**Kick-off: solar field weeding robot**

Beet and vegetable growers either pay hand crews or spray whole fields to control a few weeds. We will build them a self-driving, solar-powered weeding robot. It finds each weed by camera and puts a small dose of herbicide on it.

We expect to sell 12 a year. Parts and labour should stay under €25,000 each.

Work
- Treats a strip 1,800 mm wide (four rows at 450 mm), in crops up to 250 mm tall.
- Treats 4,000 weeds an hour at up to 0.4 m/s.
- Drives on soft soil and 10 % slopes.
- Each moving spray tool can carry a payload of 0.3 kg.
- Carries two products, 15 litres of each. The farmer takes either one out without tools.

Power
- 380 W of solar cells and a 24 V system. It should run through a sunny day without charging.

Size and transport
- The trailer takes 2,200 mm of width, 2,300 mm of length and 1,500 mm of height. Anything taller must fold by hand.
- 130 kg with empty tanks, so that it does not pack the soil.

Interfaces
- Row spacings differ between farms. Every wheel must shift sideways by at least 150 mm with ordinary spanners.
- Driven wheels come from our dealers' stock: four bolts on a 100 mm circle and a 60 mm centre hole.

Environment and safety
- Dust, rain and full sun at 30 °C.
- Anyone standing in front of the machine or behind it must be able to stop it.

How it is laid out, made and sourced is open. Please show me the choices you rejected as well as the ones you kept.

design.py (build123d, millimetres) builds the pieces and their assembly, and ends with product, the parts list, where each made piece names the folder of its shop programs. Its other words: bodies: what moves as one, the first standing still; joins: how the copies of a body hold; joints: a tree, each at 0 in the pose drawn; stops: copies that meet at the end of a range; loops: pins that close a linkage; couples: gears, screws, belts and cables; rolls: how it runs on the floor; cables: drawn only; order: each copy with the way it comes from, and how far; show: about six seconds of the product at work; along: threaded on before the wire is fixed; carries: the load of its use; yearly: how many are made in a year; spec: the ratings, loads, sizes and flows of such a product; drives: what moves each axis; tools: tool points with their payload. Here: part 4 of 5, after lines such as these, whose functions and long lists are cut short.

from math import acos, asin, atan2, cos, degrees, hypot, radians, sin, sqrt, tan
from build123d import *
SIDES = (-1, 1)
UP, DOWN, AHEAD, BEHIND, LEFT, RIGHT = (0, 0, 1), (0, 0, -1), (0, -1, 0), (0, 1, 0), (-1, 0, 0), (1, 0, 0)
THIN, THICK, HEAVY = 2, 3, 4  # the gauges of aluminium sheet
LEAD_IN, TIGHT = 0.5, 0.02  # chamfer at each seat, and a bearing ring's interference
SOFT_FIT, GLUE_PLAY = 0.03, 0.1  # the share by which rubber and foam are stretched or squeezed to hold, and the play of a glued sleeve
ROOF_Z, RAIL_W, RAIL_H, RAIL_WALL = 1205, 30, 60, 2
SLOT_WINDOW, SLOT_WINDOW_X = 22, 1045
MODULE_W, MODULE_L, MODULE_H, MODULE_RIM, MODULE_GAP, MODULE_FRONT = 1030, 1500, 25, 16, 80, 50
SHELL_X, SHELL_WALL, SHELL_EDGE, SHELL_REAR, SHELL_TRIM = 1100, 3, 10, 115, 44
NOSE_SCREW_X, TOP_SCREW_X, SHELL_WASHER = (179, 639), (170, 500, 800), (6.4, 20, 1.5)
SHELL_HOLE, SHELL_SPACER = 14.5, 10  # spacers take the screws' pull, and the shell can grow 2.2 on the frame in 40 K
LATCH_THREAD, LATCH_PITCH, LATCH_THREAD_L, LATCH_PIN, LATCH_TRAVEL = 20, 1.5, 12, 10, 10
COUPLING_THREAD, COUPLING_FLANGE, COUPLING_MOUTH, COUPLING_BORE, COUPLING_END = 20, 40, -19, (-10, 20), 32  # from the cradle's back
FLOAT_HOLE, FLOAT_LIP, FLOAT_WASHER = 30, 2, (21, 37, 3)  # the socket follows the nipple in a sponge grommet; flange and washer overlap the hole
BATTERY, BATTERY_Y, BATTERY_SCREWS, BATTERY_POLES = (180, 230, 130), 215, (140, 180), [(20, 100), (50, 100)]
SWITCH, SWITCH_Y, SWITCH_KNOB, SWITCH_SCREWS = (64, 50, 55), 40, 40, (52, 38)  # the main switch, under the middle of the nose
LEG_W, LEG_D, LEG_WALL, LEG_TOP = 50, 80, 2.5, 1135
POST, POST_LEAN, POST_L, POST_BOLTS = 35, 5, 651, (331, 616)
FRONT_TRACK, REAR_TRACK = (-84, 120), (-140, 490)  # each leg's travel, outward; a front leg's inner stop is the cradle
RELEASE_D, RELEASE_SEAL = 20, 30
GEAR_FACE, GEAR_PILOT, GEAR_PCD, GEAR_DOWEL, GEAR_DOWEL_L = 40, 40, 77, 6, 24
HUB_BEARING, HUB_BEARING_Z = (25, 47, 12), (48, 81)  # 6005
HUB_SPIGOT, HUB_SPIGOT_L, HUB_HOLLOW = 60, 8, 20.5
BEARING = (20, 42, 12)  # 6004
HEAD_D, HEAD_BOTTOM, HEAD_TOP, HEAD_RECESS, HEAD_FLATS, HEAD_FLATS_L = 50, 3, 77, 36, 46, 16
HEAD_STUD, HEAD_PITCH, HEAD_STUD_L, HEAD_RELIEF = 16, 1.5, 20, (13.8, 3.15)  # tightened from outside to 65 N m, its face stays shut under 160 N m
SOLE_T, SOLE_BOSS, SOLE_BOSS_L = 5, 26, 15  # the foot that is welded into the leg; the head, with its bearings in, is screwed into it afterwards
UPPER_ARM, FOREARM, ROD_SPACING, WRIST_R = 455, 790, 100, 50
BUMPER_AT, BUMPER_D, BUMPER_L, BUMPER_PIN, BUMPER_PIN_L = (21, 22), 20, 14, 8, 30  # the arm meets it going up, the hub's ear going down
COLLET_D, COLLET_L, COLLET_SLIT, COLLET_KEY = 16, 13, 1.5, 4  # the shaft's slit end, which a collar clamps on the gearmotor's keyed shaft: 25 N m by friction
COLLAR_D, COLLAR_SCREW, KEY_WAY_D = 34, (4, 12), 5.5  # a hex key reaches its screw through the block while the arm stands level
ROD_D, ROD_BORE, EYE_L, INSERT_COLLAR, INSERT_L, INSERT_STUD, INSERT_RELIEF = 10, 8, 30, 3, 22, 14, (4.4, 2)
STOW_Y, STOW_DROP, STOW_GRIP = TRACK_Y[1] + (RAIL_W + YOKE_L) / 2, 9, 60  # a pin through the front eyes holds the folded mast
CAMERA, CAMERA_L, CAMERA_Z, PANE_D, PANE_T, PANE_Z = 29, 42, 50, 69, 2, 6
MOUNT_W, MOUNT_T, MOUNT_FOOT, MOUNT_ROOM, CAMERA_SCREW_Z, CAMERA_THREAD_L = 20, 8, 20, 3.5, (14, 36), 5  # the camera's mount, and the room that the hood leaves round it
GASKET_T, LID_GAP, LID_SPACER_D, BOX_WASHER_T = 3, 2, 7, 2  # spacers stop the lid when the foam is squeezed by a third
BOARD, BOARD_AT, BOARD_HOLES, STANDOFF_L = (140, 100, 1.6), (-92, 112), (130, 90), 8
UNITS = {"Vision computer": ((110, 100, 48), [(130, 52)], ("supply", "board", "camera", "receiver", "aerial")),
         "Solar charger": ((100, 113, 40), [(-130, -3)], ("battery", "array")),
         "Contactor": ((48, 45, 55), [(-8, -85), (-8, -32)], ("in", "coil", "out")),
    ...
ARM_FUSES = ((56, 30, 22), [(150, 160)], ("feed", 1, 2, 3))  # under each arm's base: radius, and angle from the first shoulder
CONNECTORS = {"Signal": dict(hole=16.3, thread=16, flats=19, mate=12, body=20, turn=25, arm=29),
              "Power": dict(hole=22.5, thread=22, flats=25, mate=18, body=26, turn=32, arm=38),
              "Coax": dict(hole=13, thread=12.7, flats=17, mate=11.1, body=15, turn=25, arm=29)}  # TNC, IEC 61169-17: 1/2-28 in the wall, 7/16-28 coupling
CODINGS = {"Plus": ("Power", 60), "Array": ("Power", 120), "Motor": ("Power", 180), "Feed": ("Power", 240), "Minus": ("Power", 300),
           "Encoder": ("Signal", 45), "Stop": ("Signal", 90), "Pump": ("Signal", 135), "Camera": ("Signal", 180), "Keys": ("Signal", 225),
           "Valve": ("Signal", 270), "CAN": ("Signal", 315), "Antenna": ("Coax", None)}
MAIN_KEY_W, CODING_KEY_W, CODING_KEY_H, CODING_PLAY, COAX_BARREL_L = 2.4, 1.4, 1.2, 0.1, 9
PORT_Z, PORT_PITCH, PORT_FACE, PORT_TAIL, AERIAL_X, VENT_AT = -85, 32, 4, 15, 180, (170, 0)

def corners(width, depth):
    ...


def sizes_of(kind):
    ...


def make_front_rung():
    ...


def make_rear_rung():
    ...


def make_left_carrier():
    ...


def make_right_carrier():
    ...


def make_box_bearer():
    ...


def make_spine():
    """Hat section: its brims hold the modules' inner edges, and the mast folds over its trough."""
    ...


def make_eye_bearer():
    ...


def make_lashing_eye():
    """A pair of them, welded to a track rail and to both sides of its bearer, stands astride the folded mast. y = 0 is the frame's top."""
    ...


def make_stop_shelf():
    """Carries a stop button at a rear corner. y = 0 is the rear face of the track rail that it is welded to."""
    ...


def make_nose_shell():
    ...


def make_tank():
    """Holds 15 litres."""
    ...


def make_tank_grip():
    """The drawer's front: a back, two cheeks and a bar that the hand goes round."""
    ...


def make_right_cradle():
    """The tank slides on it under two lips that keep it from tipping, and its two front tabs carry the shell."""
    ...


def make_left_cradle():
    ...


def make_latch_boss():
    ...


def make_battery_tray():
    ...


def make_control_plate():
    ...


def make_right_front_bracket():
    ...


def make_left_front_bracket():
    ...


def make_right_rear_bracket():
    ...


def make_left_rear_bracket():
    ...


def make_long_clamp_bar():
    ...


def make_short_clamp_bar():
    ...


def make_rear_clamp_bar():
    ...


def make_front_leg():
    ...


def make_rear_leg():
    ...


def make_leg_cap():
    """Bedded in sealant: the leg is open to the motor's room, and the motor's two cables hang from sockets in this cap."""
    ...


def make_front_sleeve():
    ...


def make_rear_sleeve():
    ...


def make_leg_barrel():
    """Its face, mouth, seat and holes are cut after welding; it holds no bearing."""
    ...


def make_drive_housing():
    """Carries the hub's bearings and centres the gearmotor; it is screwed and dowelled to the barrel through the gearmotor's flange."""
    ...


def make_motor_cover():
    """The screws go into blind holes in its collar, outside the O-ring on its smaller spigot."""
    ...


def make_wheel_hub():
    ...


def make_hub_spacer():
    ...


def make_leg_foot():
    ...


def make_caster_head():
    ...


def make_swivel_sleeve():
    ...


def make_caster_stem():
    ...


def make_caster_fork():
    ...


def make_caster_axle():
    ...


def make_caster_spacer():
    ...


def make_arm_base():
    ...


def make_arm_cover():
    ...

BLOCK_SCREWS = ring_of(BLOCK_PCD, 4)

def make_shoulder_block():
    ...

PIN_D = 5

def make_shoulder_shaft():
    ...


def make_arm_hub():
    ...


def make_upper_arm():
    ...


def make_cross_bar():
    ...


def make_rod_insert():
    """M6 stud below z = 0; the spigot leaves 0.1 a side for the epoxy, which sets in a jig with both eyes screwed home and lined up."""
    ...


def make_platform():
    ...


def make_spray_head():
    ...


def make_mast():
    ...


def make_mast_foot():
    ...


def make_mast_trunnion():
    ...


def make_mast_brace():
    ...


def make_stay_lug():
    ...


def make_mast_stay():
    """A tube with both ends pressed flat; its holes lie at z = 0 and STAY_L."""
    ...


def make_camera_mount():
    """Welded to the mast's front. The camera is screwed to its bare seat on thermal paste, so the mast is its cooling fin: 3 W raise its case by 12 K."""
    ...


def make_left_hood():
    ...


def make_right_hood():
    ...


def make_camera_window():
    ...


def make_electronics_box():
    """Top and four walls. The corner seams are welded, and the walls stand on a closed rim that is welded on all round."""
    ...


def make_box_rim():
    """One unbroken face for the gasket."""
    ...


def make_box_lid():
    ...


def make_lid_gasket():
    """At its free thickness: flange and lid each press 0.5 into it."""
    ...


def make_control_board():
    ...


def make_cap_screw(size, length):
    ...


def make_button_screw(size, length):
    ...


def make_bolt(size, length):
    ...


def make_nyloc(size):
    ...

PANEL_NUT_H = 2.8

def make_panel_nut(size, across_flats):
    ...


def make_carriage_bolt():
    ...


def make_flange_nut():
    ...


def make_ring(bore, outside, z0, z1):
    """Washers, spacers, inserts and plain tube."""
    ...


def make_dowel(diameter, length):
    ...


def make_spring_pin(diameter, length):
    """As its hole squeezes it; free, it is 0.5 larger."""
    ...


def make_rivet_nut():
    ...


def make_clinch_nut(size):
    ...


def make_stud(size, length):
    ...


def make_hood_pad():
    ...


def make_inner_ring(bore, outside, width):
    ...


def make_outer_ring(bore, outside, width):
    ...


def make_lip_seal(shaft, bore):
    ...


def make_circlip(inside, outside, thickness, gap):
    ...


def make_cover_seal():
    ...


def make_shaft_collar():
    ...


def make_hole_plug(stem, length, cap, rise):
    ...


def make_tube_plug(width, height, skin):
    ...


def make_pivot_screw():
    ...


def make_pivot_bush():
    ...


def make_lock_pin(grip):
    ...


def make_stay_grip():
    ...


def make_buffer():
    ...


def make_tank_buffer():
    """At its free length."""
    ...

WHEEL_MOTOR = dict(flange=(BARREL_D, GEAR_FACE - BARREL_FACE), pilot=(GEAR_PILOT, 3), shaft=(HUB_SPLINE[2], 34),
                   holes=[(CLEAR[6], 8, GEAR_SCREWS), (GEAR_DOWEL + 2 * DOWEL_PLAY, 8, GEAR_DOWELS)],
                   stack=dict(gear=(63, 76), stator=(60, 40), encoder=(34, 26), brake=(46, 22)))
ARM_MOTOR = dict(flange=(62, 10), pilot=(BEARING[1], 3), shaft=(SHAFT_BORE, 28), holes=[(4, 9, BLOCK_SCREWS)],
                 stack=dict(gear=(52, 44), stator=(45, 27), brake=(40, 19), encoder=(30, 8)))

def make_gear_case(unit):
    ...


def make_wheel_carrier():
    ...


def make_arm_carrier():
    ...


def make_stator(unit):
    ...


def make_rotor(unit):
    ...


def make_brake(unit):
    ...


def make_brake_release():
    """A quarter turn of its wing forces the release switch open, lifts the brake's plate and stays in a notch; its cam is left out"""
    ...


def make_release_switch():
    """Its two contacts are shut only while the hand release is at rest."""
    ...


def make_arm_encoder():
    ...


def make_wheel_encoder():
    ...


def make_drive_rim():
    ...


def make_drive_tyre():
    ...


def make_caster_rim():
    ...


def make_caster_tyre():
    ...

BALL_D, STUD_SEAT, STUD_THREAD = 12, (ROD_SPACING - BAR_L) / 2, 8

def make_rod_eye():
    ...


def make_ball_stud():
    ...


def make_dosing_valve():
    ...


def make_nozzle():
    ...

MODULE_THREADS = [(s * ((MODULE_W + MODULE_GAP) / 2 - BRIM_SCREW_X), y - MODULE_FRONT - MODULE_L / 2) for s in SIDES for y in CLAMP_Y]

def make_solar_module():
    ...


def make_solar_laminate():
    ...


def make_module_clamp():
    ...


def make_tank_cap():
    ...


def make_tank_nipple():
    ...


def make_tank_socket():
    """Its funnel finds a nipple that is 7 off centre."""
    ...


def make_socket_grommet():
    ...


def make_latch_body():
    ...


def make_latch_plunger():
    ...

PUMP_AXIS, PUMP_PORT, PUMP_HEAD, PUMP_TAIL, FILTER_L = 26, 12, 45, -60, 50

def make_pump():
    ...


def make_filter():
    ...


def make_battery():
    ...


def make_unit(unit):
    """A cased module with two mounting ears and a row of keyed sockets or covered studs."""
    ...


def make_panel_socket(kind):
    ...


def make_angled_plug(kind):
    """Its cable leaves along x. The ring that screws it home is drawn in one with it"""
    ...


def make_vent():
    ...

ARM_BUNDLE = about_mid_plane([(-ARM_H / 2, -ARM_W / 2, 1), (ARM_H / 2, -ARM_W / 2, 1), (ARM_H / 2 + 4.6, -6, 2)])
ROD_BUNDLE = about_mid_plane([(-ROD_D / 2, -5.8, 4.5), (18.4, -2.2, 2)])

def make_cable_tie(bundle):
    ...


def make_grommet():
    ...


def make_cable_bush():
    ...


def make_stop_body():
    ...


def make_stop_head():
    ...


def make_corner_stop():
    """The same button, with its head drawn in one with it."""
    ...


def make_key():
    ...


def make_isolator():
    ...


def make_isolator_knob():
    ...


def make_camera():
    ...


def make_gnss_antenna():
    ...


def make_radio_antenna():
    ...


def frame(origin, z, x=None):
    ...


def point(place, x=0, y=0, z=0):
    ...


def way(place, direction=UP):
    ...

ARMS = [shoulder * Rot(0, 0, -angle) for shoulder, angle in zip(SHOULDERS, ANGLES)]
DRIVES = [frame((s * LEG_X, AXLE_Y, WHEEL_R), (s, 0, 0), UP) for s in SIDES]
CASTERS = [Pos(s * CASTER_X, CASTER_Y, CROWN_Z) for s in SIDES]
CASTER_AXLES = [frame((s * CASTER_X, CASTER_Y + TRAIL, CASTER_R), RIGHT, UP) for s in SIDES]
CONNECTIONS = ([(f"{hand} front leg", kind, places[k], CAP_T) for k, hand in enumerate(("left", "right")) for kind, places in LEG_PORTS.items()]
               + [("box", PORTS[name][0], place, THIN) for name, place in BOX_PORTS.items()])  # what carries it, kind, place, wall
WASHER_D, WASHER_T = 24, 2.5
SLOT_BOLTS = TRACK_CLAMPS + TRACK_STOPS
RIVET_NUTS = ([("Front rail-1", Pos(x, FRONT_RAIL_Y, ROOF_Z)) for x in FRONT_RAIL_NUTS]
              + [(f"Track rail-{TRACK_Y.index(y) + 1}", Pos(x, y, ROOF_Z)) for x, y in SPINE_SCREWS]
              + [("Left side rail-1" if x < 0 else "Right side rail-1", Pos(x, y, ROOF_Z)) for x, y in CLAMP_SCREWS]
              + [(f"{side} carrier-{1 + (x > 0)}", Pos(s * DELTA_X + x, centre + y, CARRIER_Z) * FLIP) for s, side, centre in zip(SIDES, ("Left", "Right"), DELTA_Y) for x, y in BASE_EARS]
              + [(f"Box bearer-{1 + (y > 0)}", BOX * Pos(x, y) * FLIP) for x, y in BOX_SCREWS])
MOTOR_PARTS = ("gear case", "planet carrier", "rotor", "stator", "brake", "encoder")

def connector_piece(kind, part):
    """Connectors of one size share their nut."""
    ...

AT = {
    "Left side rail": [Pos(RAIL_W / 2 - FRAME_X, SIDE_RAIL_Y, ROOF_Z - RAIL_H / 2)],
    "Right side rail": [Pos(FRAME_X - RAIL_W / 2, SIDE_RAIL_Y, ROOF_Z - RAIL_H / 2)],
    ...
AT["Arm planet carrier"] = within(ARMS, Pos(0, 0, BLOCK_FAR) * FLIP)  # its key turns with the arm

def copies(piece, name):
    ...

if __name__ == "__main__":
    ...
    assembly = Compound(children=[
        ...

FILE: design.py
        *copies(make_front_rung(), "Front rung"),  # Front rung
        *copies(make_rear_rung(), "Rear rung"),  # Rear rung
        *copies(make_left_carrier(), "Left carrier"),  # Left carrier
        *copies(make_right_carrier(), "Right carrier"),  # Right carrier
        *copies(make_box_bearer(), "Box bearer"),  # Box bearer
        *copies(make_tube_plug(RAIL_W, RAIL_H, RAIL_WALL), "Rail plug"),  # Rail plug
        *copies(make_rivet_nut(), "Rivet nut"),  # Rivet nut
        *copies(make_carriage_bolt(), "Slot bolt"),  # Slot bolt
        *copies(make_flange_nut(), "Slot nut"),  # Slot nut
        *copies(make_ring(13, WASHER_D, 0, WASHER_T), "Stop washer"),  # Stop washer
        *copies(make_solar_module(), "Solar module"),  # Solar module
        *copies(make_solar_laminate(), "Solar laminate"),  # Solar laminate
        *copies(make_module_clamp(), "Module clamp"),  # Module clamp
        *copies(make_button_screw(6, 45), "Clamp screw"),  # Clamp screw
        *copies(make_spine(), "Spine"),  # Spine
        *copies(make_button_screw(6, 16), "Spine screw"),  # Spine screw
        *copies(make_button_screw(4, 10), "Brim screw"),  # Brim screw
        *copies(make_eye_bearer(), "Eye bearer"),  # Eye bearer
        *copies(make_lashing_eye(), "Lashing eye"),  # Lashing eye
        *copies(make_stop_shelf(), "Stop shelf"),  # Stop shelf
        *copies(make_lock_pin(STOW_GRIP), "Stow pin"),  # Stow pin
        *copies(make_buffer(), "Mast buffer"),  # Mast buffer
        *copies(make_nyloc(8), "Buffer nut"),  # Buffer nut
        *copies(make_gnss_antenna(), "GNSS antenna"),  # GNSS antenna
        *copies(make_radio_antenna(), "Radio antenna"),  # Radio antenna
        *copies(make_panel_nut(12, 14), "Antenna nut"),  # Antenna nut
        *copies(make_nose_shell(), "Nose shell"),  # Nose shell
        *copies(make_ring(SHELL_WASHER[0], SHELL_SPACER, 0, SHELL_WALL), "Shell spacer"),  # Shell spacer
        *copies(make_ring(*SHELL_WASHER[:2], 0, SHELL_WASHER[2]), "Shell washer"),  # Shell washer
        *copies(make_button_screw(6, 12), "Nose screw"),  # Nose screw
        *copies(make_button_screw(6, 20), "Shell screw"),  # Shell screw
        *copies(make_control_plate(), "Control plate"),  # Control plate
        *copies(make_stop_body(), "Stop button"),  # Stop button
        *copies(make_stop_head(), "Stop button head"),  # Stop button head
        *copies(make_corner_stop(), "Corner stop"),  # Corner stop
        *copies(make_panel_nut(22, 25), "Switch nut"),  # Switch nut
        *copies(make_key(), "Push button"),  # Push button
        *copies(make_panel_nut(12, 14), "Button nut"),  # Button nut
        *copies(make_left_cradle(), "Left cradle"),  # Left cradle
        *copies(make_right_cradle(), "Right cradle"),  # Right cradle
        *copies(make_clinch_nut(6), "Cradle nut"),  # Cradle nut
        *copies(make_latch_boss(), "Latch boss"),  # Latch boss
        *copies(make_latch_body(), "Latch body"),  # Latch body
        *copies(make_latch_plunger(), "Latch plunger"),  # Latch plunger
        *copies(make_tank_socket(), "Tank socket"),  # Tank socket
        *copies(make_socket_grommet(), "Socket grommet"),  # Socket grommet
        *copies(make_ring(*FLOAT_WASHER[:2], 0, FLOAT_WASHER[2]), "Socket washer"),  # Socket washer
        *copies(make_panel_nut(COUPLING_THREAD, 24), "Socket nut"),  # Socket nut
        *copies(make_tank_buffer(), "Tank buffer"),  # Tank buffer
        *copies(make_nyloc(8), "Tank buffer nut"),  # Tank buffer nut
        *copies(make_tank(), "Tank"),  # Tank
        *copies(make_tank_grip(), "Tank grip"),  # Tank grip
        *copies(make_tank_nipple(), "Tank nipple"),  # Tank nipple
        *copies(make_tank_cap(), "Tank cap"),  # Tank cap
        *copies(make_battery_tray(), "Battery tray"),  # Battery tray
        *copies(make_battery(), "Battery"),  # Battery
        *copies(make_button_screw(6, 12), "Battery screw"),  # Battery screw
        *copies(make_isolator(), "Isolator"),  # Isolator
        *copies(make_isolator_knob(), "Isolator knob"),  # Isolator knob
        *copies(make_button_screw(4, 8), "Isolator screw"),  # Isolator screw
        *copies(make_pump(), "Pump"),  # Pump
        *copies(make_filter(), "Filter"),  # Filter
        *copies(make_button_screw(4, 8), "Pump screw"),  # Pump screw
        *copies(make_clinch_nut(4), "Pump nut"),  # Pump nut
        *copies(make_left_front_bracket(), "Left front bracket"),  # Left front bracket
        *copies(make_right_front_bracket(), "Right front bracket"),  # Right front bracket
        *copies(make_long_clamp_bar(), "Long clamp bar"),  # Long clamp bar
        *copies(make_short_clamp_bar(), "Short clamp bar"),  # Short clamp bar
        *copies(make_front_leg(), "Front leg"),  # Front leg
        *copies(make_leg_cap(), "Leg cap"),  # Leg cap
        *copies(make_front_sleeve(), "Front sleeve"),  # Front sleeve
        *copies(make_button_screw(8, 65), "Front leg bolt"),  # Front leg bolt
        *copies(make_nyloc(8), "Front leg nut"),  # Front leg nut
        *copies(make_leg_barrel(), "Leg barrel"),  # Leg barrel
        *copies(make_dowel(GEAR_DOWEL, GEAR_DOWEL_L), "Barrel dowel"),  # Barrel dowel
        *copies(make_drive_housing(), "Drive housing"),  # Drive housing
        *copies(make_motor_cover(), "Motor cover"),  # Motor cover
        *copies(make_cover_seal(), "Cover seal"),  # Cover seal
        *copies(make_button_screw(4, 10), "Barrel screw"),  # Barrel screw
        *copies(make_lip_seal(RELEASE_D, RELEASE_SEAL), "Release seal"),  # Release seal
        *copies(make_gear_case(WHEEL_MOTOR), "Wheel gear case"),  # Wheel gear case
        *copies(make_wheel_carrier(), "Wheel planet carrier"),  # Wheel planet carrier
        *copies(make_rotor(WHEEL_MOTOR), "Wheel rotor"),  # Wheel rotor
        *copies(make_stator(WHEEL_MOTOR), "Wheel stator"),  # Wheel stator
        *copies(make_brake(WHEEL_MOTOR), "Wheel brake"),  # Wheel brake
        *copies(make_brake_release(), "Brake release"),  # Brake release
        *copies(make_release_switch(), "Release switch"),  # Release switch
        *copies(make_wheel_encoder(), "Wheel encoder"),  # Wheel encoder
        *copies(make_cap_screw(6, 80), "Wheel motor screw"),  # Wheel motor screw
        *copies(make_inner_ring(*HUB_BEARING), "Hub bearing inner"),  # Hub bearing inner
        *copies(make_outer_ring(*HUB_BEARING), "Hub bearing outer"),  # Hub bearing outer
        *copies(make_hub_spacer(), "Hub spacer"),  # Hub spacer
        *copies(make_circlip(40.5, 49.5, 1.75, 7), "Housing circlip"),  # Housing circlip
        *copies(make_circlip(23.9, 31, 1.2, 3), "Hub circlip"),  # Hub circlip
        *copies(make_lip_seal(32, 47), "Hub seal"),  # Hub seal
        *copies(make_wheel_hub(), "Wheel hub"),  # Wheel hub
        *copies(make_hole_plug(HUB_HOLLOW * (1 + SOFT_FIT), 8, HUB_SPIGOT - 2, 8), "Hub plug"),  # Hub plug
        *copies(make_drive_rim(), "Drive rim"),  # Drive rim
        *copies(make_drive_tyre(), "Drive tyre"),  # Drive tyre
        *copies(make_bolt(10, 16), "Wheel bolt"),  # Wheel bolt
        *copies(make_left_rear_bracket(), "Left rear bracket"),  # Left rear bracket
        *copies(make_right_rear_bracket(), "Right rear bracket"),  # Right rear bracket
        *copies(make_rear_clamp_bar(), "Rear clamp bar"),  # Rear clamp bar
        *copies(make_rear_leg(), "Rear leg"),  # Rear leg
        *copies(make_tube_plug(POST, POST, LEG_WALL), "Leg plug"),  # Leg plug
        *copies(make_rear_sleeve(), "Rear sleeve"),  # Rear sleeve
        *copies(make_button_screw(8, 50), "Rear leg bolt"),  # Rear leg bolt
        *copies(make_nyloc(8), "Rear leg nut"),  # Rear leg nut
        *copies(make_leg_foot(), "Leg foot"),  # Leg foot
        *copies(make_caster_head(), "Caster head"),  # Caster head
        *copies(make_swivel_sleeve(), "Swivel sleeve"),  # Swivel sleeve
        *copies(make_caster_stem(), "Caster stem"),  # Caster stem
        *copies(make_inner_ring(*BEARING), "Swivel bearing inner"),  # Swivel bearing inner
        *copies(make_outer_ring(*BEARING), "Swivel bearing outer"),  # Swivel bearing outer
        *copies(make_caster_spacer(), "Caster spacer"),  # Caster spacer
        *copies(make_circlip(36.3, 44.5, 1.75, 7), "Swivel circlip"),  # Swivel circlip
        *copies(make_lip_seal(26, 42), "Swivel seal"),  # Swivel seal
        *copies(make_caster_fork(), "Caster fork"),  # Caster fork
        *copies(make_nyloc(16), "Stem nut"),  # Stem nut
        *copies(make_caster_axle(), "Caster axle"),  # Caster axle
        *copies(make_button_screw(8, 20), "Axle screw"),  # Axle screw
        *copies(make_inner_ring(*BEARING), "Caster bearing inner"),  # Caster bearing inner
        *copies(make_outer_ring(*BEARING), "Caster bearing outer"),  # Caster bearing outer
        *copies(make_caster_rim(), "Caster rim"),  # Caster rim
        *copies(make_caster_tyre(), "Caster tyre"),  # Caster tyre
        *copies(make_arm_base(), "Arm base"),  # Arm base
        *copies(make_cap_screw(6, 20), "Base screw"),  # Base screw
        *copies(make_grommet(), "Grommet"),  # Grommet
        *copies(make_arm_cover(), "Arm cover"),  # Arm cover
        *copies(make_button_screw(4, 6), "Cover screw"),  # Cover screw
        *copies(make_unit(UNITS["Servo driver"]), "Arm driver"),  # Arm driver
        *copies(make_unit(ARM_FUSES), "Arm fuse block"),  # Arm fuse block
        *copies(make_button_screw(4, 8), "Driver screw"),  # Driver screw
        *copies(make_shoulder_block(), "Shoulder block"),  # Shoulder block
        *copies(make_cap_screw(6, 16), "Block screw"),  # Block screw
        *copies(make_dowel(4, 16), "Block dowel"),  # Block dowel
        *copies(make_inner_ring(*BEARING), "Shoulder bearing inner"),  # Shoulder bearing inner
        *copies(make_outer_ring(*BEARING), "Shoulder bearing outer"),  # Shoulder bearing outer
        *copies(make_lip_seal(25, 35), "Shoulder seal"),  # Shoulder seal
        *copies(make_shoulder_shaft(), "Shoulder shaft"),  # Shoulder shaft
        *copies(make_circlip(19, 26, 1.2, 3), "Shaft circlip"),  # Shaft circlip
        *copies(make_shaft_collar(), "Shaft collar"),  # Shaft collar
        *copies(make_cap_screw(5, 12), "Collar screw"),  # Collar screw
        *copies(make_circlip(36.3, 44.5, 1.75, 7), "Block circlip"),  # Block circlip
        *copies(make_hole_plug(KEY_WAY_D + 4 * TIGHT, 6, 9, 1.5), "Block plug"),  # Block plug
        *copies(make_dowel(BUMPER_PIN, BUMPER_PIN_L), "Bumper pin"),  # Bumper pin
        *copies(make_ring(BUMPER_PIN * (1 - SOFT_FIT), BUMPER_D, 0, BUMPER_L), "Bumper"),  # Bumper
        *copies(make_gear_case(ARM_MOTOR), "Arm gear case"),  # Arm gear case
        *copies(make_arm_carrier(), "Arm planet carrier"),  # Arm planet carrier
        *copies(make_rotor(ARM_MOTOR), "Arm rotor"),  # Arm rotor
        *copies(make_stator(ARM_MOTOR), "Arm stator"),  # Arm stator
        *copies(make_brake(ARM_MOTOR), "Arm brake"),  # Arm brake
        *copies(make_arm_encoder(), "Arm encoder"),  # Arm encoder
        *copies(make_cap_screw(4, 50), "Arm motor screw"),  # Arm motor screw
        *copies(make_arm_hub(), "Arm hub"),  # Arm hub
        *copies(make_spring_pin(PIN_D, 32), "Hub pin"),  # Hub pin
        *copies(make_cap_screw(5, 20), "Hub screw"),  # Hub screw
        *copies(make_upper_arm(), "Upper arm"),  # Upper arm
        *copies(make_cross_bar(), "Cross bar"),  # Cross bar
        *copies(make_ball_stud(), "Ball stud"),  # Ball stud
        *copies(make_rod_eye(), "Rod eye"),  # Rod eye
        *copies(make_rod_insert(), "Rod insert"),  # Rod insert
        *copies(make_ring(ROD_BORE, ROD_D, 0, FOREARM - 2 * (EYE_L + INSERT_COLLAR)), "Forearm rod"),  # Forearm rod
        *copies(make_cable_tie(ARM_BUNDLE), "Arm tie"),  # Arm tie
        *copies(make_cable_tie(ROD_BUNDLE), "Rod tie"),  # Rod tie
        *copies(make_platform(), "Platform"),  # Platform
        *copies(make_dosing_valve(), "Dosing valve"),  # Dosing valve
        *copies(make_nozzle(), "Nozzle"),  # Nozzle
        *copies(make_spray_head(), "Spray head"),  # Spray head
        *copies(make_ring(4, 5, -6, 0), "Head insert"),  # Head insert
        *copies(make_button_screw(4, 8), "Head screw"),  # Head screw
        *copies(make_mast_foot(), "Mast foot"),  # Mast foot
        *copies(make_button_screw(6, 16), "Foot screw"),  # Foot screw
        *copies(make_cable_bush(), "Cable bush"),  # Cable bush
        *copies(make_pivot_bush(), "Pivot bush"),  # Pivot bush
        *copies(make_pivot_screw(), "Pivot screw"),  # Pivot screw
        *copies(make_mast(), "Mast"),  # Mast
        *copies(make_mast_trunnion(), "Mast trunnion"),  # Mast trunnion
        *copies(make_mast_brace(), "Mast brace"),  # Mast brace
        *copies(make_stay_lug(), "Stay lug"),  # Stay lug
        *copies(make_mast_stay(), "Mast stay"),  # Mast stay
        *copies(make_stay_grip(), "Stay grip"),  # Stay grip
        *copies(make_bolt(6, 16), "Stay bolt"),  # Stay bolt
        *copies(make_nyloc(6), "Stay nut"),  # Stay nut
        *copies(make_lock_pin(10), "Stay pin"),  # Stay pin
        *copies(make_left_hood(), "Left hood"),  # Left hood
        *copies(make_right_hood(), "Right hood"),  # Right hood
        *copies(make_ring(4, 5, -6, 0), "Hood insert"),  # Hood insert
        *copies(make_hood_pad(), "Hood pad"),  # Hood pad
        *copies(make_cap_screw(4, 12), "Hood screw"),  # Hood screw
        *copies(make_camera_mount(), "Camera mount"),  # Camera mount
        *copies(make_camera(), "Camera"),  # Camera
        *copies(make_cap_screw(3, 12), "Camera screw"),  # Camera screw
        *copies(make_camera_window(), "Camera window"),  # Camera window
        *copies(make_electronics_box(), "Electronics box"),  # Electronics box
        *copies(make_box_rim(), "Box rim"),  # Box rim
        *copies(make_ring(6.8, 16, 0, BOX_WASHER_T), "Box washer"),  # Box washer
        *copies(make_cap_screw(6, 20), "Box screw"),  # Box screw
        *copies(make_stud(4, 12), "Unit stud"),  # Unit stud
        *copies(make_clinch_nut(4), "Lid nut"),  # Lid nut
        *copies(make_unit(UNITS["Vision computer"]), "Vision computer"),  # Vision computer
        *copies(make_unit(UNITS["Solar charger"]), "Solar charger"),  # Solar charger
        *copies(make_unit(UNITS["Contactor"]), "Contactor"),  # Contactor
        *copies(make_unit(UNITS["Safety relay"]), "Safety relay"),  # Safety relay
        *copies(make_unit(UNITS["Precharge resistor"]), "Precharge resistor"),  # Precharge resistor
        *copies(make_unit(UNITS["Fuse block"]), "Fuse block"),  # Fuse block
        *copies(make_unit(UNITS["Servo driver"]), "Servo driver"),  # Servo driver
        *copies(make_unit(UNITS["RTK receiver"]), "RTK receiver"),  # RTK receiver
        *copies(make_nyloc(4), "Unit nut"),  # Unit nut
        *copies(make_stud(3, 15), "Board stud"),  # Board stud
        *copies(make_ring(3.2, 6, 0, STANDOFF_L - THIN), "Board spacer"),  # Board spacer
        *copies(make_control_board(), "Control board"),  # Control board
        *copies(make_nyloc(3), "Board nut"),  # Board nut
        *copies(make_panel_socket("Plus"), "Plus socket"),  # Plus socket
        *copies(make_angled_plug("Plus"), "Plus plug"),  # Plus plug
        *copies(make_panel_socket("Minus"), "Minus socket"),  # Minus socket
        *copies(make_angled_plug("Minus"), "Minus plug"),  # Minus plug
        *copies(make_panel_socket("Array"), "Array socket"),  # Array socket
        *copies(make_angled_plug("Array"), "Array plug"),  # Array plug
        *copies(make_panel_socket("Motor"), "Motor socket"),  # Motor socket
        *copies(make_angled_plug("Motor"), "Motor plug"),  # Motor plug
        *copies(make_panel_socket("Feed"), "Feed socket"),  # Feed socket
        *copies(make_angled_plug("Feed"), "Feed plug"),  # Feed plug
        *copies(make_panel_socket("Encoder"), "Encoder socket"),  # Encoder socket
        *copies(make_angled_plug("Encoder"), "Encoder plug"),  # Encoder plug
        *copies(make_panel_socket("Stop"), "Stop socket"),  # Stop socket
        *copies(make_angled_plug("Stop"), "Stop plug"),  # Stop plug
        *copies(make_panel_socket("Pump"), "Pump socket"),  # Pump socket
        *copies(make_angled_plug("Pump"), "Pump plug"),  # Pump plug
        *copies(make_panel_socket("Camera"), "Camera socket"),  # Camera socket
        *copies(make_angled_plug("Camera"), "Camera plug"),  # Camera plug
        *copies(make_panel_socket("Keys"), "Keys socket"),  # Keys socket
        *copies(make_angled_plug("Keys"), "Keys plug"),  # Keys plug
        *copies(make_panel_socket("Valve"), "Valve socket"),  # Valve socket
        *copies(make_angled_plug("Valve"), "Valve plug"),  # Valve plug
        *copies(make_panel_socket("CAN"), "CAN socket"),  # CAN socket
        *copies(make_angled_plug("CAN"), "CAN plug"),  # CAN plug
        *copies(make_panel_socket("Antenna"), "Antenna socket"),  # Antenna socket
        *copies(make_angled_plug("Antenna"), "Antenna plug"),  # Antenna plug
        *copies(make_panel_nut(22, 25), "Power nut"),  # Power nut
        *copies(make_panel_nut(16, 19), "Signal nut"),  # Signal nut
        *copies(make_panel_nut(CONNECTORS["Coax"]["thread"], 16), "Coax nut"),  # Coax nut
        *copies(make_lid_gasket(), "Lid gasket"),  # Lid gasket
        *copies(make_ring(4.3, LID_SPACER_D, 0, LID_GAP), "Lid spacer"),  # Lid spacer
        *copies(make_box_lid(), "Box lid"),  # Box lid
        *copies(make_vent(), "Vent"),  # Vent
        *copies(make_panel_nut(12, 14), "Vent nut"),  # Vent nut
        *copies(make_button_screw(4, 10), "Lid screw"),  # Lid screw
    ])


# Pieces

PROFILE, SHEET, BAR, STAINLESS, STEEL = "aluminium 6063-T6", "aluminium 5052-H32", "aluminium 6061-T6", "stainless steel 303", "mild steel S235"
BLACK, GREEN, PALE, NAVY = "#17181c paint", "#35c02e paint", "#cfcabd paint", "#232c47 plastic"
MODULE_NAME = "lightweight framed solar module 36 V 190 W, 1500 x 1030 x 25"
STOP_NAME = "emergency stop button 22 mm, 38 mm head, twist release, 2 NC"
LATCH_NAME = "short index plunger M20x1.5, pin 10, travel 10, no rest position"
ISOLATOR_NAME = "two-pole DC isolator switch 60 V 125 A, lockable, IP67"
WHEEL_MOTOR_NAME = "brushless servo gearmotor 24 V 200 W, 0.6 N m, planetary reducer 100:1 for 100 N m with splined shaft, with encoder and 0.3 N m brake with hand release and release switch, 2 NC"
WHEEL_NAME = "pneumatic lug wheel 4.00-10 on a steel rim, 4 x 100"
CASTER_NAME = "pneumatic ribbed wheel 3.00-8 on a spoked rim"
ROD_END_NAME = "polymer rod end M6 with ball stud M5, 40 degrees of tilt"


def male(d, pitch, z0, z1, x=0, y=0):
    return {"male": True, "d": d, "pitch": pitch, "from": [x, y, z0], "to": [x, y, z1]}


def female(*sizes):
    return {**male(*sizes), "male": False}


def made(name, material, finish, *threads):
    return {name: {"folder": name.lower().replace(" ", "_"), "material": material, "finish": finish, **({"threads": threads} if threads else {})}}


def bought(name, material, finish, grams, *threads):
    return {"bought": name, "material": material, "finish": finish, "grams": grams, **({"threads": threads} if threads else {})}


def standard(name, finish="stainless steel"):
    return {"bought": name, "finish": finish}


def panel_nut(size, pitch):
    thread = "1/2-28 UNEF" if size == CONNECTORS["Coax"]["thread"] else f"M{size}x{pitch}"
    return bought(f"hex lock nut {thread}", "brass", "nickel", round(size / 7, 1), female(size, pitch, 0, PANEL_NUT_H))


def circlip(name, grams):
    return {**bought(name, "spring steel", "blackened spring steel", grams), "flexible": True}


def gearmotor(prefix, name, grams, *threads):
    return {f"{prefix} {part}": bought(name, "steel", finish, mass, *threads * (part == "gear case"))
            for part, finish, mass in zip(MOTOR_PARTS, ("black paint", "steel", "nickel", "black paint", "zinc steel", "black plastic"), grams)}


def connector(kind, name, finish="black plastic"):
    thread, mate = sizes_of(kind)["thread"], sizes_of(kind)["mate"]
    pitch, ring_pitch, socket_grams, plug_grams, shell = {"Power": (1, 1, 38, 55, "PA66"), "Signal": (1.5, 1, 21, 23, "PA66"), "Coax": (0.907, 0.907, 16, 25, "brass")}[CODINGS[kind][0]]
    barrel, ring = ([gender(mate, ring_pitch, PORT_FACE, PORT_FACE + COAX_BARREL_L) for gender in (male, female)] if kind == "Antenna"
                    else (female(mate, ring_pitch, PORT_FACE, -5), male(mate, ring_pitch, PORT_FACE, -4)))
    return {f"{kind} socket": bought(f"panel socket of a {name}", "brass, nickel plated", "nickel", socket_grams, male(thread, pitch, 0, -PORT_TAIL), barrel),
            f"{kind} plug": bought(f"angled cable plug of a {name}", shell, finish, plug_grams, ring),
            connector_piece(kind, "nut"): panel_nut(thread, pitch)}


PUMP_THREADS = [{"male": False, "d": 9.7, "pitch": 0.907, "from": [PUMP_HEAD, s * PUMP_PORT, PUMP_AXIS], "to": [PUMP_HEAD - 9, s * PUMP_PORT, PUMP_AXIS]} for s in SIDES]
COLLAR_THREAD = {"male": False, "d": 5, "pitch": 0.8, "from": [-COLLET_SLIT / 2, COLLAR_SCREW[1], 0], "to": [-9, COLLAR_SCREW[1], 0]}
CAMERA_THREADS = [{"male": False, "d": 3, "pitch": 0.5, "from": [0, CAMERA / 2, z], "to": [0, CAMERA / 2 - CAMERA_THREAD_L, z]} for z in CAMERA_SCREW_Z]
TIE = {**bought("cable tie 3.6 x 200, nylon, 180 N", "PA66, UV-stabilised", "black plastic", 0.7), "flexible": True}
PIECES = {
    **made("Left side rail", PROFILE, BLACK),
    **made("Right side rail", PROFILE, BLACK),
    **made("Front rail", PROFILE, BLACK),
    **made("Track rail", PROFILE, BLACK),
    **made("Front rung", PROFILE, BLACK),
    **made("Rear rung", PROFILE, BLACK),
    **made("Left carrier", PROFILE, BLACK),
    **made("Right carrier", PROFILE, BLACK),
    **made("Box bearer", PROFILE, BLACK),
    **made("Spine", SHEET, BLACK),
    **made("Eye bearer", PROFILE, BLACK),
    **made("Lashing eye", BAR, BLACK),
    **made("Stop shelf", SHEET, BLACK),
    **made("Nose shell", "ASA", NAVY),
    **made("Control plate", SHEET, "aluminium"),
    **made("Left cradle", SHEET, BLACK),
    **made("Right cradle", SHEET, BLACK),
    **made("Latch boss", BAR, BLACK),
    **made("Tank", "HDPE", "#d8d2c8 plastic"),
    **made("Tank grip", "HDPE", "#30343f plastic"),
    **made("Battery tray", SHEET, BLACK),
    **made("Left front bracket", SHEET, GREEN),
    **made("Right front bracket", SHEET, GREEN),
    **made("Long clamp bar", STEEL, "zinc steel"),
    **made("Short clamp bar", STEEL, "zinc steel"),
    **made("Front leg", PROFILE, BLACK),
    **made("Leg cap", "PA12", "black plastic"),
    **made("Front sleeve", PROFILE, BLACK),
    **made("Leg barrel", BAR, BLACK),
    **made("Drive housing", BAR, BLACK),
    **made("Motor cover", BAR, BLACK),
    **made("Hub spacer", STAINLESS, "stainless steel"),
    **made("Wheel hub", "steel C45", "zinc steel"),
    **made("Left rear bracket", SHEET, GREEN),
    **made("Right rear bracket", SHEET, GREEN),
    **made("Rear clamp bar", STEEL, "zinc steel"),
    **made("Rear leg", STEEL, BLACK),
    **made("Rear sleeve", STEEL, BLACK),
    **made("Leg foot", STEEL, BLACK, female(HEAD_STUD, HEAD_PITCH, 0, SOLE_T + SOLE_BOSS_L)),
    **made("Caster head", STEEL, BLACK, male(HEAD_STUD, HEAD_PITCH, HEAD_TOP + HEAD_RELIEF[1], HEAD_TOP + HEAD_STUD_L)),
    **made("Swivel sleeve", STAINLESS, "stainless steel"),
    **made("Caster stem", STAINLESS, "stainless steel"),
    **made("Caster spacer", STAINLESS, "stainless steel"),
    **made("Caster fork", STEEL, BLACK),
    **made("Caster axle", STAINLESS, "stainless steel"),
    **made("Arm base", SHEET, "aluminium"),
    **made("Arm cover", "ASA", "black plastic"),
    **made("Shoulder block", BAR, "aluminium"),
    **made("Shoulder shaft", STAINLESS, "stainless steel"),
    **made("Arm hub", BAR, "aluminium"),
    **made("Upper arm", PROFILE, "aluminium"),
    **made("Cross bar", BAR, "aluminium"),
    **made("Rod insert", BAR, "aluminium"),
    **made("Platform", SHEET, "aluminium"),
    **made("Spray head", "PA12", "black plastic"),
    **made("Mast foot", SHEET, BLACK),
    **made("Mast", PROFILE, BLACK),
    **made("Mast trunnion", BAR, BLACK),
    **made("Mast brace", SHEET, BLACK),
    **made("Stay lug", SHEET, BLACK),
    **made("Mast stay", "stainless steel 304", "stainless steel"),
    **made("Camera mount", BAR, BLACK),
    **made("Left hood", "PA12", GREEN),
    **made("Right hood", "PA12", GREEN),
    **made("Camera window", "acrylic", "clear"),
    **made("Electronics box", SHEET, PALE),
    **made("Box rim", SHEET, PALE),
    **made("Control board", "FR4", "green"),
    **made("Lid gasket", "foam", "black foam"),
    **made("Box lid", SHEET, PALE),
    "Rail plug": bought("ribbed tube plug 60 x 30", "LDPE", "black plastic", 9),
    "Rivet nut": bought("blind rivet nut M6, reduced head, sheet 0.5-3, steel", "zinc steel", "zinc steel", 3.4, female(6, 1, -7, -14)),
    "Slot bolt": bought("carriage bolt M8 x 25, DIN 603, threaded to the neck", "stainless steel", "stainless steel", 16, male(8, 1.25, -5, -25)),
    "Slot nut": bought("serrated flange nut M8, DIN 6923", "stainless steel", "stainless steel", 7, female(8, 1.25, 0, 8)),
    "Stop washer": standard("ISO7089 M12"),
    "Solar module": bought(MODULE_NAME, "aluminium", "#3a3e48 paint", 2000, *[female(4, 0.7, MODULE_H, MODULE_H - 10, *p) for p in MODULE_THREADS]),
    "Solar laminate": bought(MODULE_NAME, "silicon cells in a composite laminate", "#161c30 plastic", 9000),
    "Module clamp": bought("solar module end clamp for 25 mm frames", "aluminium", "aluminium", 17),
    "Clamp screw": standard("ISO7380 M6x45"),
    "Brim screw": standard("ISO7380 M4x10"),
    "Spine screw": standard("ISO7380 M6x16"),
    "Stow pin": bought("ball lock pin 6 x 60, button handle", "stainless steel", "stainless steel", 28),
    "Mast buffer": bought("rubber buffer 30 x 30, M8 stud", "rubber NR", "black rubber", 40, male(8, 1.25, 0, -20)),
    "Buffer nut": standard("ISO7040 M8"),
    "GNSS antenna": bought("helical RTK antenna, M12 stud", "ASA", "white plastic", 90, male(12, 1, 0, -12)),
    "Radio antenna": bought("stub antenna for WLAN and LTE, M12 stud", "ASA", "black plastic", 25, male(12, 1, 0, -10)),
    "Antenna nut": panel_nut(12, 1),
    "Nose screw": standard("ISO7380 M6x12", "blackened steel"),
    "Shell screw": standard("ISO7380 M6x20", "blackened steel"),
    "Shell washer": bought("body washer 6.4 x 20 x 1.5", "stainless steel", "blackened steel", 3.3),
    "Shell spacer": bought("round spacer M6 x 3, bore 6.4, outside 10", "stainless steel", "stainless steel", 1.1),
    "Stop button": bought(STOP_NAME, "PA6", "black plastic", 40, male(22, 1, 0, -14)),
    "Stop button head": bought(STOP_NAME, "PA6", "#e03a20 plastic", 14),
    "Corner stop": bought(STOP_NAME, "PA6", "#e03a20 plastic", 54, male(22, 1, 0, -14)),
    "Switch nut": panel_nut(22, 1),
    "Push button": bought("sealed push button 12 mm, 1 NO, 24 V", "PA6", "black plastic", 6, male(12, 1, 0, -12)),
    "Button nut": panel_nut(12, 1),
    "Cradle nut": standard("CLINCH M6"),
    "Latch body": bought(LATCH_NAME, "zinc steel", "zinc steel", 40, male(LATCH_THREAD, LATCH_PITCH, -1, -LATCH_THREAD_L)),
    "Latch plunger": bought(LATCH_NAME, "steel pin with a PA6 knob", "black", 36),
    "Tank socket": bought("blind-mate dry-break coupling socket with funnel, 17 of overtravel, bulkhead M20, FKM seals", "PP", "white plastic", 20, male(COUPLING_THREAD, 1.5, 0, COUPLING_BORE[1] + 3)),
    "Socket grommet": bought("sponge rubber grommet 30 x 20, for 2 mm plate", "rubber EPDM", "black rubber", 2),
    "Socket washer": standard("ISO7089 M20"),
    "Tank buffer": bought("parabolic rubber buffer 30 x 36, 40 Shore A, M8 stud", "rubber NR", "black rubber", 35, male(8, 1.25, 0, -20)),
    "Tank buffer nut": standard("ISO7040 M8"),
    "Socket nut": panel_nut(COUPLING_THREAD, 1.5),
    "Tank nipple": bought("dry-break coupling nipple, spin-weld flange", "HDPE", "white plastic", 6),
    "Tank cap": bought("lobed tank cap 43 x 4, vented, with FKM seal", "PP", "black plastic", 45),
    "Battery": bought("sealed IP67 LiFePO4 battery 25.6 V 24 Ah of power cells, 75 A steady and 150 A for 10 s, with BMS, thermistor and 100 A fuse", "ABS case", "dark grey plastic", 6200, *[female(6, 1, 0, 12, *p) for p in corners(*BATTERY_SCREWS)]),
    "Battery screw": standard("ISO7380 M6x12"),
    "Isolator": bought(ISOLATOR_NAME, "PA6", "black plastic", 230, *[female(4, 0.7, 0, 10, *p) for p in corners(*SWITCH_SCREWS)]),
    "Isolator knob": bought(ISOLATOR_NAME, "PA6", "red plastic", 20),
    "Isolator screw": standard("ISO7380 M4x8"),
    "Pump": bought("diaphragm pump 24 V 15 W, 3 bar, with pressure switch and relief valve", "PP", "black plastic", 380, *PUMP_THREADS),
    "Filter": bought("in-line filter G1/8 with push-in branch", "PP", "white plastic", 18, male(9.7, 0.907, 0, -8)),
    "Pump screw": standard("ISO7380 M4x8"),
    "Pump nut": standard("CLINCH M4"),
    "Front leg bolt": standard("ISO7380 M8x65"),
    "Front leg nut": standard("ISO7040 M8"),
    "Barrel dowel": standard("ISO2338 6x24"),
    "Barrel screw": standard("ISO7380 M4x10", "blackened steel"),
    "Cover seal": {"bought": "ORING 79x2"},
    "Release seal": bought("shaft seal 20x30x7, NBR", "rubber NBR", "black rubber", 6),
    "Brake release": bought(WHEEL_MOTOR_NAME, "stainless steel", "blackened steel", 40),
    "Release switch": bought(WHEEL_MOTOR_NAME, "PBT-GF30", "black plastic", 2),
    "Wheel motor screw": standard("ISO4762 M6x80", "zinc steel"),  # class 8.8, 8 kN each: the flange holds 185 N m by friction, and two dowels back it
    "Hub bearing inner": {"bought": "BEARING 6005"},
    "Hub bearing outer": {"bought": "BEARING 6005"},
    "Housing circlip": circlip("bore circlip DIN 472 47 x 1.75", 6.5),
    "Hub circlip": circlip("shaft circlip DIN 471 25 x 1.2", 1.9),
    "Hub seal": bought("shaft seal 32x47x7, NBR", "rubber NBR", "black rubber", 14),
    "Hub plug": bought("push-in rubber hub cap 58, for a 20.5 bore", "rubber EPDM", "#b8b8b8 rubber", 20),
    "Drive rim": bought(WHEEL_NAME, "steel", "#c3cbd8 paint", 2300),
    "Drive tyre": bought(WHEEL_NAME, "rubber NR", "black rubber", 3000),
    "Wheel bolt": standard("ISO4017 M10x16"),
    "Leg plug": bought("ribbed tube plug 35 x 35", "LDPE", "black plastic", 6),
    "Rear leg bolt": standard("ISO7380 M8x50"),
    "Rear leg nut": standard("ISO7040 M8"),
    "Swivel bearing inner": {"bought": "BEARING 6004"},
    "Swivel bearing outer": {"bought": "BEARING 6004"},
    "Swivel circlip": circlip("bore circlip DIN 472 42 x 1.75", 5.4),
    "Swivel seal": bought("shaft seal 26x42x7, NBR", "rubber NBR", "black rubber", 12),
    "Stem nut": standard("ISO7040 M16"),
    "Axle screw": standard("ISO7380 M8x20"),
    "Caster bearing inner": {"bought": "BEARING 6004", "seals": "2RS"},  # no other seal stands between them and the soil
    "Caster bearing outer": {"bought": "BEARING 6004", "seals": "2RS"},
    "Caster rim": bought(CASTER_NAME, "PA6-GF30", "#dfe2e6 plastic", 650),
    "Caster tyre": bought(CASTER_NAME, "rubber NR", "#a9a7a0 rubber", 1200),
    "Base screw": standard("ISO4762 M6x20"),
    "Grommet": bought("push-in rubber grommet 26 x 18, for 4 mm plate", "rubber EPDM", "black rubber", 3),
    "Cover screw": standard("ISO7380 M4x6"),
    "Arm driver": bought("potted IP67 brushless servo driver 24 V 12 A with CAN and brake output", "aluminium", "black anodised aluminium", 110),  # the slotted cover only keeps rain off
    "Driver screw": standard("ISO7380 M4x8"),
    "Block screw": standard("ISO4762 M6x16"),
    "Block dowel": standard("ISO2338 4x16"),
    "Shoulder bearing inner": {"bought": "BEARING 6004"},
    "Shoulder bearing outer": {"bought": "BEARING 6004"},
    "Shoulder seal": bought("shaft seal 25x35x7, NBR", "rubber NBR", "black rubber", 7),
    "Shaft circlip": circlip("shaft circlip DIN 471 20 x 1.2", 1.3),
    "Shaft collar": bought("slit clamp collar 16 x 34 x 13, for an M5 screw", "steel", "blackened steel", 62, COLLAR_THREAD),
    "Collar screw": standard("ISO4762 M5x12", "blackened steel"),
    "Block circlip": circlip("bore circlip DIN 472 42 x 1.75", 5.4),
    "Block plug": bought("ribbed hole plug 5.5", "LDPE", "black plastic", 0.2),
    "Bumper pin": standard("ISO2338 8x30"),
    "Bumper": bought("hollow polyurethane rubber buffer 20 x 14, 90 Shore A, for an 8 mm pin", "rubber PU", "black rubber", 4.5),
    "Arm fuse block": bought("sealed blade fuse block 32 V 60 A, three ways, with minus bus", "PBT-GF30 V0", "grey plastic", 60),

    "Arm motor screw": standard("ISO4762 M4x50"),
    "Hub pin": bought("slotted spring pin ISO 8752 5 x 32, heavy duty", "stainless spring steel", "stainless steel", 3),
    "Hub screw": standard("ISO4762 M5x20"),
    "Ball stud": bought(ROD_END_NAME, "stainless steel", "stainless steel", 9, male(5, 0.8, -STUD_SEAT, -STUD_SEAT - STUD_THREAD)),
    "Rod eye": bought(ROD_END_NAME, "PA6-GF30", "black plastic", 3, female(6, 1, EYE_L, EYE_L - INSERT_STUD - 1)),
    "Forearm rod": bought("carbon fibre tube 10 x 8, cut to 724", "carbon fibre", "black", 32),
    "Arm tie": TIE,
    "Rod tie": TIE,
    "Dosing valve": bought("in-line solenoid valve 24 V 3 W, normally closed, FKM, G1/8", "stainless steel", "stainless steel", 55, male(9.7, 0.907, 0, -11)),
    "Nozzle": bought("full cone nozzle G1/8, 30 degrees, 0.17 L/min at 3 bar", "acetal", "white plastic", 3, female(9.7, 0.907, 0, -9)),
    "Head insert": {"bought": "INSERT M4x6"},
    "Head screw": standard("ISO7380 M4x8"),
    "Foot screw": standard("ISO7380 M6x16"),
    "Cable bush": bought("push-in sleeve grommet 14 x 8, 34 long", "rubber EPDM", "black rubber", 4),
    "Pivot bush": bought("flanged polymer bush 8 x 10 x 5.5", "acetal", "dark grey plastic", 1),
    "Pivot screw": bought("shoulder screw 8 x 6, M6, ISO 7379", "stainless steel", "stainless steel", 10, male(6, 1, 0, -11)),
    "Stay grip": {**bought("slit soft PVC sleeve 14 x 17, cut to 180", "PVC", "grey plastic", 17), "flexible": True},
    "Stay bolt": standard("ISO4017 M6x16"),
    "Stay nut": standard("ISO7040 M6"),
    "Stay pin": bought("ball lock pin 6 x 10, button handle", "stainless steel", "stainless steel", 18),
    "Hood insert": {"bought": "INSERT M4x6"},
    "Hood pad": standard("FOOT 10x3", "black rubber"),
    "Hood screw": standard("ISO4762 M4x12"),
    "Camera": bought("colour camera 29 mm, 12 V 3 W, with wide-angle lens", "aluminium", "black", 150, *CAMERA_THREADS),  # for a case at up to 60 C
    "Camera screw": standard("ISO4762 M3x12"),
    "Box washer": bought("sealing washer 6.8 x 16 with a bonded EPDM face", "stainless steel", "stainless steel", 1.6),
    "Box screw": standard("ISO4762 M6x20"),
    "Unit stud": standard("STUD M4x12"),
    "Lid nut": standard("CLINCH M4"),
    "Lid spacer": bought("round spacer M4 x 2, bore 4.3, outside 7", "aluminium", "aluminium", 0.13),
    "Vision computer": bought("fanless vision computer 24 V 15 W", "aluminium", "black anodised aluminium", 600),
    "Solar charger": bought("MPPT solar charger 75 V in, 24 V 15 A out", "aluminium", "black anodised aluminium", 500),
    "Contactor": bought("DC contactor 120 A, 1 NO with mirror contact, coil 24 V 3.6 W", "PBT-GF30 V0", "grey plastic", 240),
    "Safety relay": bought("two-channel safety relay 24 V 2 W, monitored reset, instant and delayed contacts 6 A", "PA6", "yellow plastic", 170),
    "Precharge resistor": bought("cased wire resistor 10 ohm 50 W", "aluminium", "aluminium", 35),
    "Fuse block": bought("stud fuse block 32 V 150 A, five ways, with minus bus", "PBT-GF30 V0", "grey plastic", 220),
    "Servo driver": bought("brushless servo driver 24 V 25 A with CAN and brake output", "aluminium", "black anodised aluminium", 110),
    "RTK receiver": bought("RTK receiver with compass, inertial sensor and modem, 5 V 2 W", "aluminium", "black anodised aluminium", 80),
    "Unit nut": standard("ISO10511 M4"),
    "Board stud": standard("STUD M3x15"),
    "Board spacer": bought("round spacer M3 x 6, bore 3.2, outside 6, nylon", "PA6", "white plastic", 0.14),
    "Board nut": standard("ISO10511 M3"),
    **connector("Plus", "single-pole power connector, key at 60 degrees, red, IP67, 60 V 120 A", "#b3261e plastic"),
    **connector("Minus", "single-pole power connector, key at 300 degrees, black, IP67, 60 V 120 A"),
    **connector("Array", "two-pole power connector, key at 120 degrees, IP67, 60 V 20 A"),
    **connector("Motor", "three-pole power connector, key at 180 degrees, IP67, 60 V 30 A"),
    **connector("Feed", "two-pole power connector, key at 240 degrees, IP67, 60 V 40 A"),
    **connector("Encoder", "17-pin M12 connector, A-coded, IP67, 30 V 1.5 A"),
    **connector("Stop", "4-pin M12 connector, D-coded, IP67, 60 V 4 A"),
    **connector("Pump", "4-pin M12 connector, T-coded, IP67, 60 V 12 A"),
    **connector("Camera", "shielded hybrid M12 connector, Y-coded, IP67, 30 V 6 A"),
    **connector("Keys", "shielded 8-pin M12 connector, X-coded, IP67, 48 V 0.5 A"),
    **connector("Valve", "5-pin M12 connector, B-coded, IP67, 60 V 4 A"),
    **connector("CAN", "5-pin M12 connector, A-coded, IP67, 60 V 4 A"),
    **connector("Antenna", "TNC coaxial bulkhead connector, 50 ohm, to 4 GHz, IP67", "nickel"),
    "Vent": bought("membrane vent plug M12 x 1, IP68", "PA6", "black plastic", 3, male(12, 1, 0, -10)),
    "Vent nut": panel_nut(12, 1),
    "Lid screw": standard("ISO7380 M4x10"),
    **gearmotor("Wheel", WHEEL_MOTOR_NAME, (850, 780, 170, 330, 170, 40)),
    **gearmotor("Arm", "brushless servo gearmotor 24 V 80 W, 0.2 N m, planetary reducer 36:1, with brake and absolute encoder", (300, 255, 60, 130, 110, 15),
                *[female(4, 0.7, 0, -9, *p) for p in BLOCK_SCREWS]),
}


# Bodies, joins and the order of assembly, unit by unit

BODIES, JOINS, JOINTS, STOPS_AT, LOOPS, COUPLES, DRIVE_LIST, ORDER = {"frame": []}, [], [], [], [], [], [], []
HANDS = ("left", "right")


def every(*names):
    return [f"{name}-{k + 1}" for name in names for k in range(len(AT[name]))]


def share(unit, units):
    """Picks the copies that belong to one of several like units."""
    def pick(*names):
        return [copy for name in names for copy in every(name)[unit * len(AT[name]) // units:(unit + 1) * len(AT[name]) // units]]
    return pick


def place_of(copy):
    name, number = copy.rsplit("-", 1)
    return AT[name][int(number) - 1]


def put(what, source=None, travel=None):
    return {"put": [what] if isinstance(what, str) else what, **({"from": list(source), "travel": travel} if source else {})}


def fit(names, travel, direction=UP):
    """Steps that bring each copy in along its own axis."""
    ways = {}
    for copy in names:
        ways.setdefault(tuple(round(v, 6) + 0 for v in way(place_of(copy), direction)), []).append(copy)
    return [put(group, source, travel) for source, group in ways.items()]


def group(name, steps, source, travel):
    return [{"group": name, "steps": steps}, put("@" + name, source, travel)]


def join(kind, names, others):
    JOINS.extend([a, b, kind] for a in names for b in others)


def joint(name, kind, on, place, axis=UP, moves=None, **more):
    JOINTS.append({"name": name, "type": kind, "on": on, "moves": moves or name, "at": point(place), "axis": way(place, axis), **more})


def slot_parts(holder, *names):
    return [f"{name}-{k + 1}" for name in names for k, bolt in enumerate(SLOT_BOLTS) if bolt[0] == holder]


def connector_parts(holder, part):
    names = [connector_piece(kind, part) for _, kind, _, _ in CONNECTIONS]
    return [f"{name}-{names[:k + 1].count(name)}" for k, name in enumerate(names) if CONNECTIONS[k][0] == holder]


def motor(name, on, prefix, own, place, ratio, **rating):
    BODIES[f"{name} rotor"] = own(f"{prefix} rotor")
    joint(f"{name} rotor", "hinge", on, place)
    COUPLES.append({"follows": f"{name} rotor", "drive": name, "ratio": ratio, "between": own(f"{prefix} rotor", f"{prefix} planet carrier"), "unit": True})
    DRIVE_LIST.append({"joint": name, "by": own(f"{prefix} stator", f"{prefix} rotor"), "brake": True, **rating})


def track(name, side, bracket, travel, stops, rail):
    """A leg slides across on its rails while its four nuts are slack."""
    joint(f"{name} track", "slide", "frame", place_of(bracket), (side, 0, 0), name, range=list(travel), holds_by=[bracket, rail])
    STOPS_AT.extend({"joint": f"{name} track", "at": end, "between": [bracket, stop]} for end, stop in zip(travel, stops))


def roof_frame():
    sides, carriers = every("Left side rail", "Right side rail"), every("Left carrier", "Right carrier")
    join("weld", every("Front rail", "Track rail"), sides)
    join("weld", every("Front rung"), every("Track rail")[:2])
    join("weld", every("Rear rung"), every("Track rail")[2:])
    join("weld", carriers, every("Track rail")[1:3])
    join("weld", every("Box bearer"), carriers[1:3])
    join("weld", every("Stop shelf"), every("Track rail")[3:])
    for k, rail in enumerate(every("Track rail")[1:3]):
        own = share(k, 2)
        join("weld", own("Lashing eye"), own("Eye bearer"))
        join("weld", own("Eye bearer", "Lashing eye"), [rail])
    JOINS.extend([plug, rail, "press"] for plug, rail in zip(every("Rail plug"), sides))
    JOINS.extend([nut, rail, "crimp"] for nut, (rail, _) in zip(every("Rivet nut"), RIVET_NUTS))
    ORDER.extend([put(sides[0]), put(every("Front rail", "Track rail"), RIGHT, 40), put(sides[1], RIGHT, 40), put(every("Front rung", "Rear rung"), UP, 70),
                  put(carriers, UP, 60), put(every("Box bearer"), UP, 60), put(every("Eye bearer"), UP, 60), put(every("Lashing eye"), UP, 70), put(every("Stop shelf"), BEHIND, 40), *fit(every("Rivet nut", "Rail plug"), 20)])
    for x in sorted({bolt[1] for bolt in SLOT_BOLTS}):
        ORDER.append({"put": [copy for copy, bolt in zip(every("Slot bolt"), SLOT_BOLTS) if bolt[1] == x], "path": [[SLOT_WINDOW_X - x, 0, 0], [0, 0, -20]]})
    ORDER.extend([put(every("Stop washer"), DOWN, 10), put(slot_parts("stop", "Slot nut"), DOWN, 25)])


def front_leg(k):
    own, leg, wheel, out, inward = share(k, 2), f"{HANDS[k]} front leg", f"{HANDS[k]} wheel", (SIDES[k], 0, 0), (-SIDES[k], 0, 0)
    bracket, inner, outer, release = f"{HANDS[k].title()} front bracket-1", own("Hub bearing inner"), own("Hub bearing outer"), f"{HANDS[k]} brake release"
    sockets, nuts, plugs = [connector_parts(leg, part) for part in ("socket", "nut", "plug")]
    bars = [f"Long clamp bar-{k + 1}", *own("Short clamp bar")]
    BODIES[leg] = [bracket, *bars, *slot_parts(leg, "Slot bolt", "Slot nut"), *outer, *sockets, *nuts, *plugs, *own(
        "Front leg", "Front sleeve", "Front leg bolt", "Front leg nut", "Leg barrel", "Barrel dowel", "Barrel screw", "Drive housing",
        "Motor cover", "Cover seal", "Release seal", "Release switch", "Wheel gear case", "Wheel stator", "Wheel brake", "Wheel encoder", "Wheel motor screw", "Housing circlip", "Hub seal", "Leg cap")]
    BODIES[wheel] = inner + own("Wheel hub", "Wheel planet carrier", "Hub spacer", "Hub circlip", "Hub plug", "Drive rim", "Drive tyre", "Wheel bolt")
    BODIES[release] = own("Brake release")
    track(leg, SIDES[k], bracket, FRONT_TRACK, [f"{HANDS[k].title()} cradle-1", own("Stop washer")[0]], "Track rail-1")
    axle = frame(DRIVES[k].position, RIGHT)
    joint(wheel, "hinge", leg, axle)
    joint(release, "hinge", leg, AT["Brake release"][k], range=[0, 90], holds_by=own("Wheel brake", "Brake release"))
    motor(wheel, leg, "Wheel", own, axle, 100, rated=45, peak=90, speed=190)  # the motor's 0.6 N m x 100 x 0.75
    join("weld", own("Front leg"), own("Leg barrel", "Front sleeve"))
    join("press", own("Barrel dowel"), own("Leg barrel"))
    join("press", outer + own("Hub seal"), own("Drive housing"))
    join("press", inner + own("Hub plug"), own("Wheel hub"))
    join("press", own("Release seal"), own("Motor cover"))
    join("glue", own("Leg cap"), own("Front leg"))
    ORDER.extend(group(leg, [
        put(own("Leg barrel")), put(own("Front leg"), UP, 40), put(own("Front sleeve"), out, 60), put(own("Barrel dowel"), out, 20),
        *group(f"{leg} cap", [put(own("Leg cap")), *fit(sockets, 20), *fit(nuts, 20)], UP, 20),  # its cables drop through the window into the empty barrel
        put(own(*[f"Wheel {part}" for part in MOTOR_PARTS], "Brake release", "Release switch"), out, 190),
        *group(f"{wheel} hub", [
            put(own("Drive housing")), put([inner[0], outer[0]], out, 70), put(own("Hub spacer"), out, 60), put([inner[1], outer[1]], out, 40),
            put(own("Housing circlip"), out, 20), put(own("Hub seal"), out, 20), put(own("Wheel hub"), out, 80), put(own("Hub circlip"), inward, 20)], out, 50),
        put(own("Wheel motor screw"), out, 120),
        *group(f"{wheel} cover", [put(own("Motor cover")), put(own("Release seal"), inward, 15), put(own("Cover seal"), out, 15)], inward, 40), *fit(own("Barrel screw"), 15),
        put(bracket, out, 220), put(own("Front leg bolt"), out, 70), put(own("Front leg nut"), inward, 20),
        put(own("Drive rim", "Drive tyre"), out, 80), put(own("Wheel bolt"), out, 60), put(own("Hub plug"), out, 40)], DOWN, 60))
    ORDER.extend([put(bars, DOWN, 25), put(slot_parts(leg, "Slot nut"), DOWN, 25), put(plugs, UP, 15)])


def rear_leg(k):
    own, leg, fork, wheel = share(k, 2), f"{HANDS[k]} rear leg", f"{HANDS[k]} swivel", f"{HANDS[k]} caster wheel"
    bracket, spacers, out = f"{HANDS[k].title()} rear bracket-1", own("Caster spacer"), (SIDES[k], 0, 0)
    swivel, hub = [list(map(list, zip(own(f"{name} bearing inner"), own(f"{name} bearing outer")))) for name in ("Swivel", "Caster")]
    bars = [f"Long clamp bar-{k + 3}", *own("Rear clamp bar")]
    BODIES[leg] = [bracket, *bars, *slot_parts(leg, "Slot bolt", "Slot nut"), *own(
        "Rear leg", "Leg plug", "Rear sleeve", "Rear leg bolt", "Rear leg nut", "Leg foot", "Caster head", "Swivel sleeve", "Swivel bearing outer", "Swivel circlip", "Swivel seal")]
    BODIES[fork] = spacers + own("Caster fork", "Caster stem", "Swivel bearing inner", "Stem nut", "Caster axle", "Axle screw", "Caster bearing inner")
    BODIES[wheel] = own("Caster rim", "Caster tyre", "Caster bearing outer")
    track(leg, SIDES[k], bracket, REAR_TRACK, own("Stop washer")[1:], "Track rail-3")
    joint(fork, "hinge", leg, CASTERS[k])
    joint(wheel, "hinge", fork, CASTER_AXLES[k])
    join("weld", own("Rear leg"), own("Leg foot", "Rear sleeve"))
    join("press", own("Swivel bearing outer", "Swivel seal"), own("Caster head"))
    join("press", own("Caster bearing outer"), own("Caster rim"))
    join("press", own("Leg plug"), own("Rear leg"))
    ORDER.extend(group(leg, [
        put(own("Leg foot")), put(own("Rear leg"), UP, 25), put(own("Rear sleeve"), out, 40), *fit(own("Leg plug"), 20),
        *group(f"{HANDS[k]} caster head", [
            put(own("Caster head")),
            *group(f"{HANDS[k]} stem", [put(own("Caster stem")), put(swivel[1], DOWN, 100), put(spacers[1], DOWN, 90), put(own("Swivel sleeve"), DOWN, 90),
                                        put(swivel[0], DOWN, 70)], DOWN, 70),  # a tube presses on the lower outer ring
            put(own("Swivel circlip"), DOWN, 60), put(own("Swivel seal"), DOWN, 60)], DOWN, 25),
        put(spacers[0], DOWN, 60), put(own("Caster fork"), DOWN, 50), put(own("Stem nut"), DOWN, 40),
        *group(wheel, [put(own("Caster rim", "Caster tyre")), put(hub[0], RIGHT, 30), put(hub[1], LEFT, 30), put(own("Caster axle"), RIGHT, 100),
                       put(spacers[2], RIGHT, 30), put(spacers[3], LEFT, 30)], DOWN, 250),
        *fit(own("Axle screw"), 30), put(bracket, out, 220), *fit(own("Rear leg bolt"), 60), *fit(own("Rear leg nut"), 20)], DOWN, 60))
    ORDER.extend([put(bars, DOWN, 25), put(slot_parts(leg, "Slot nut"), DOWN, 25)])


def arm_name(k):
    return f"{HANDS[k // 3]} shoulder {k % 3 + 1}"


def rod_name(k):
    return f"{HANDS[k // 6]} rod {k % 6 + 1}"
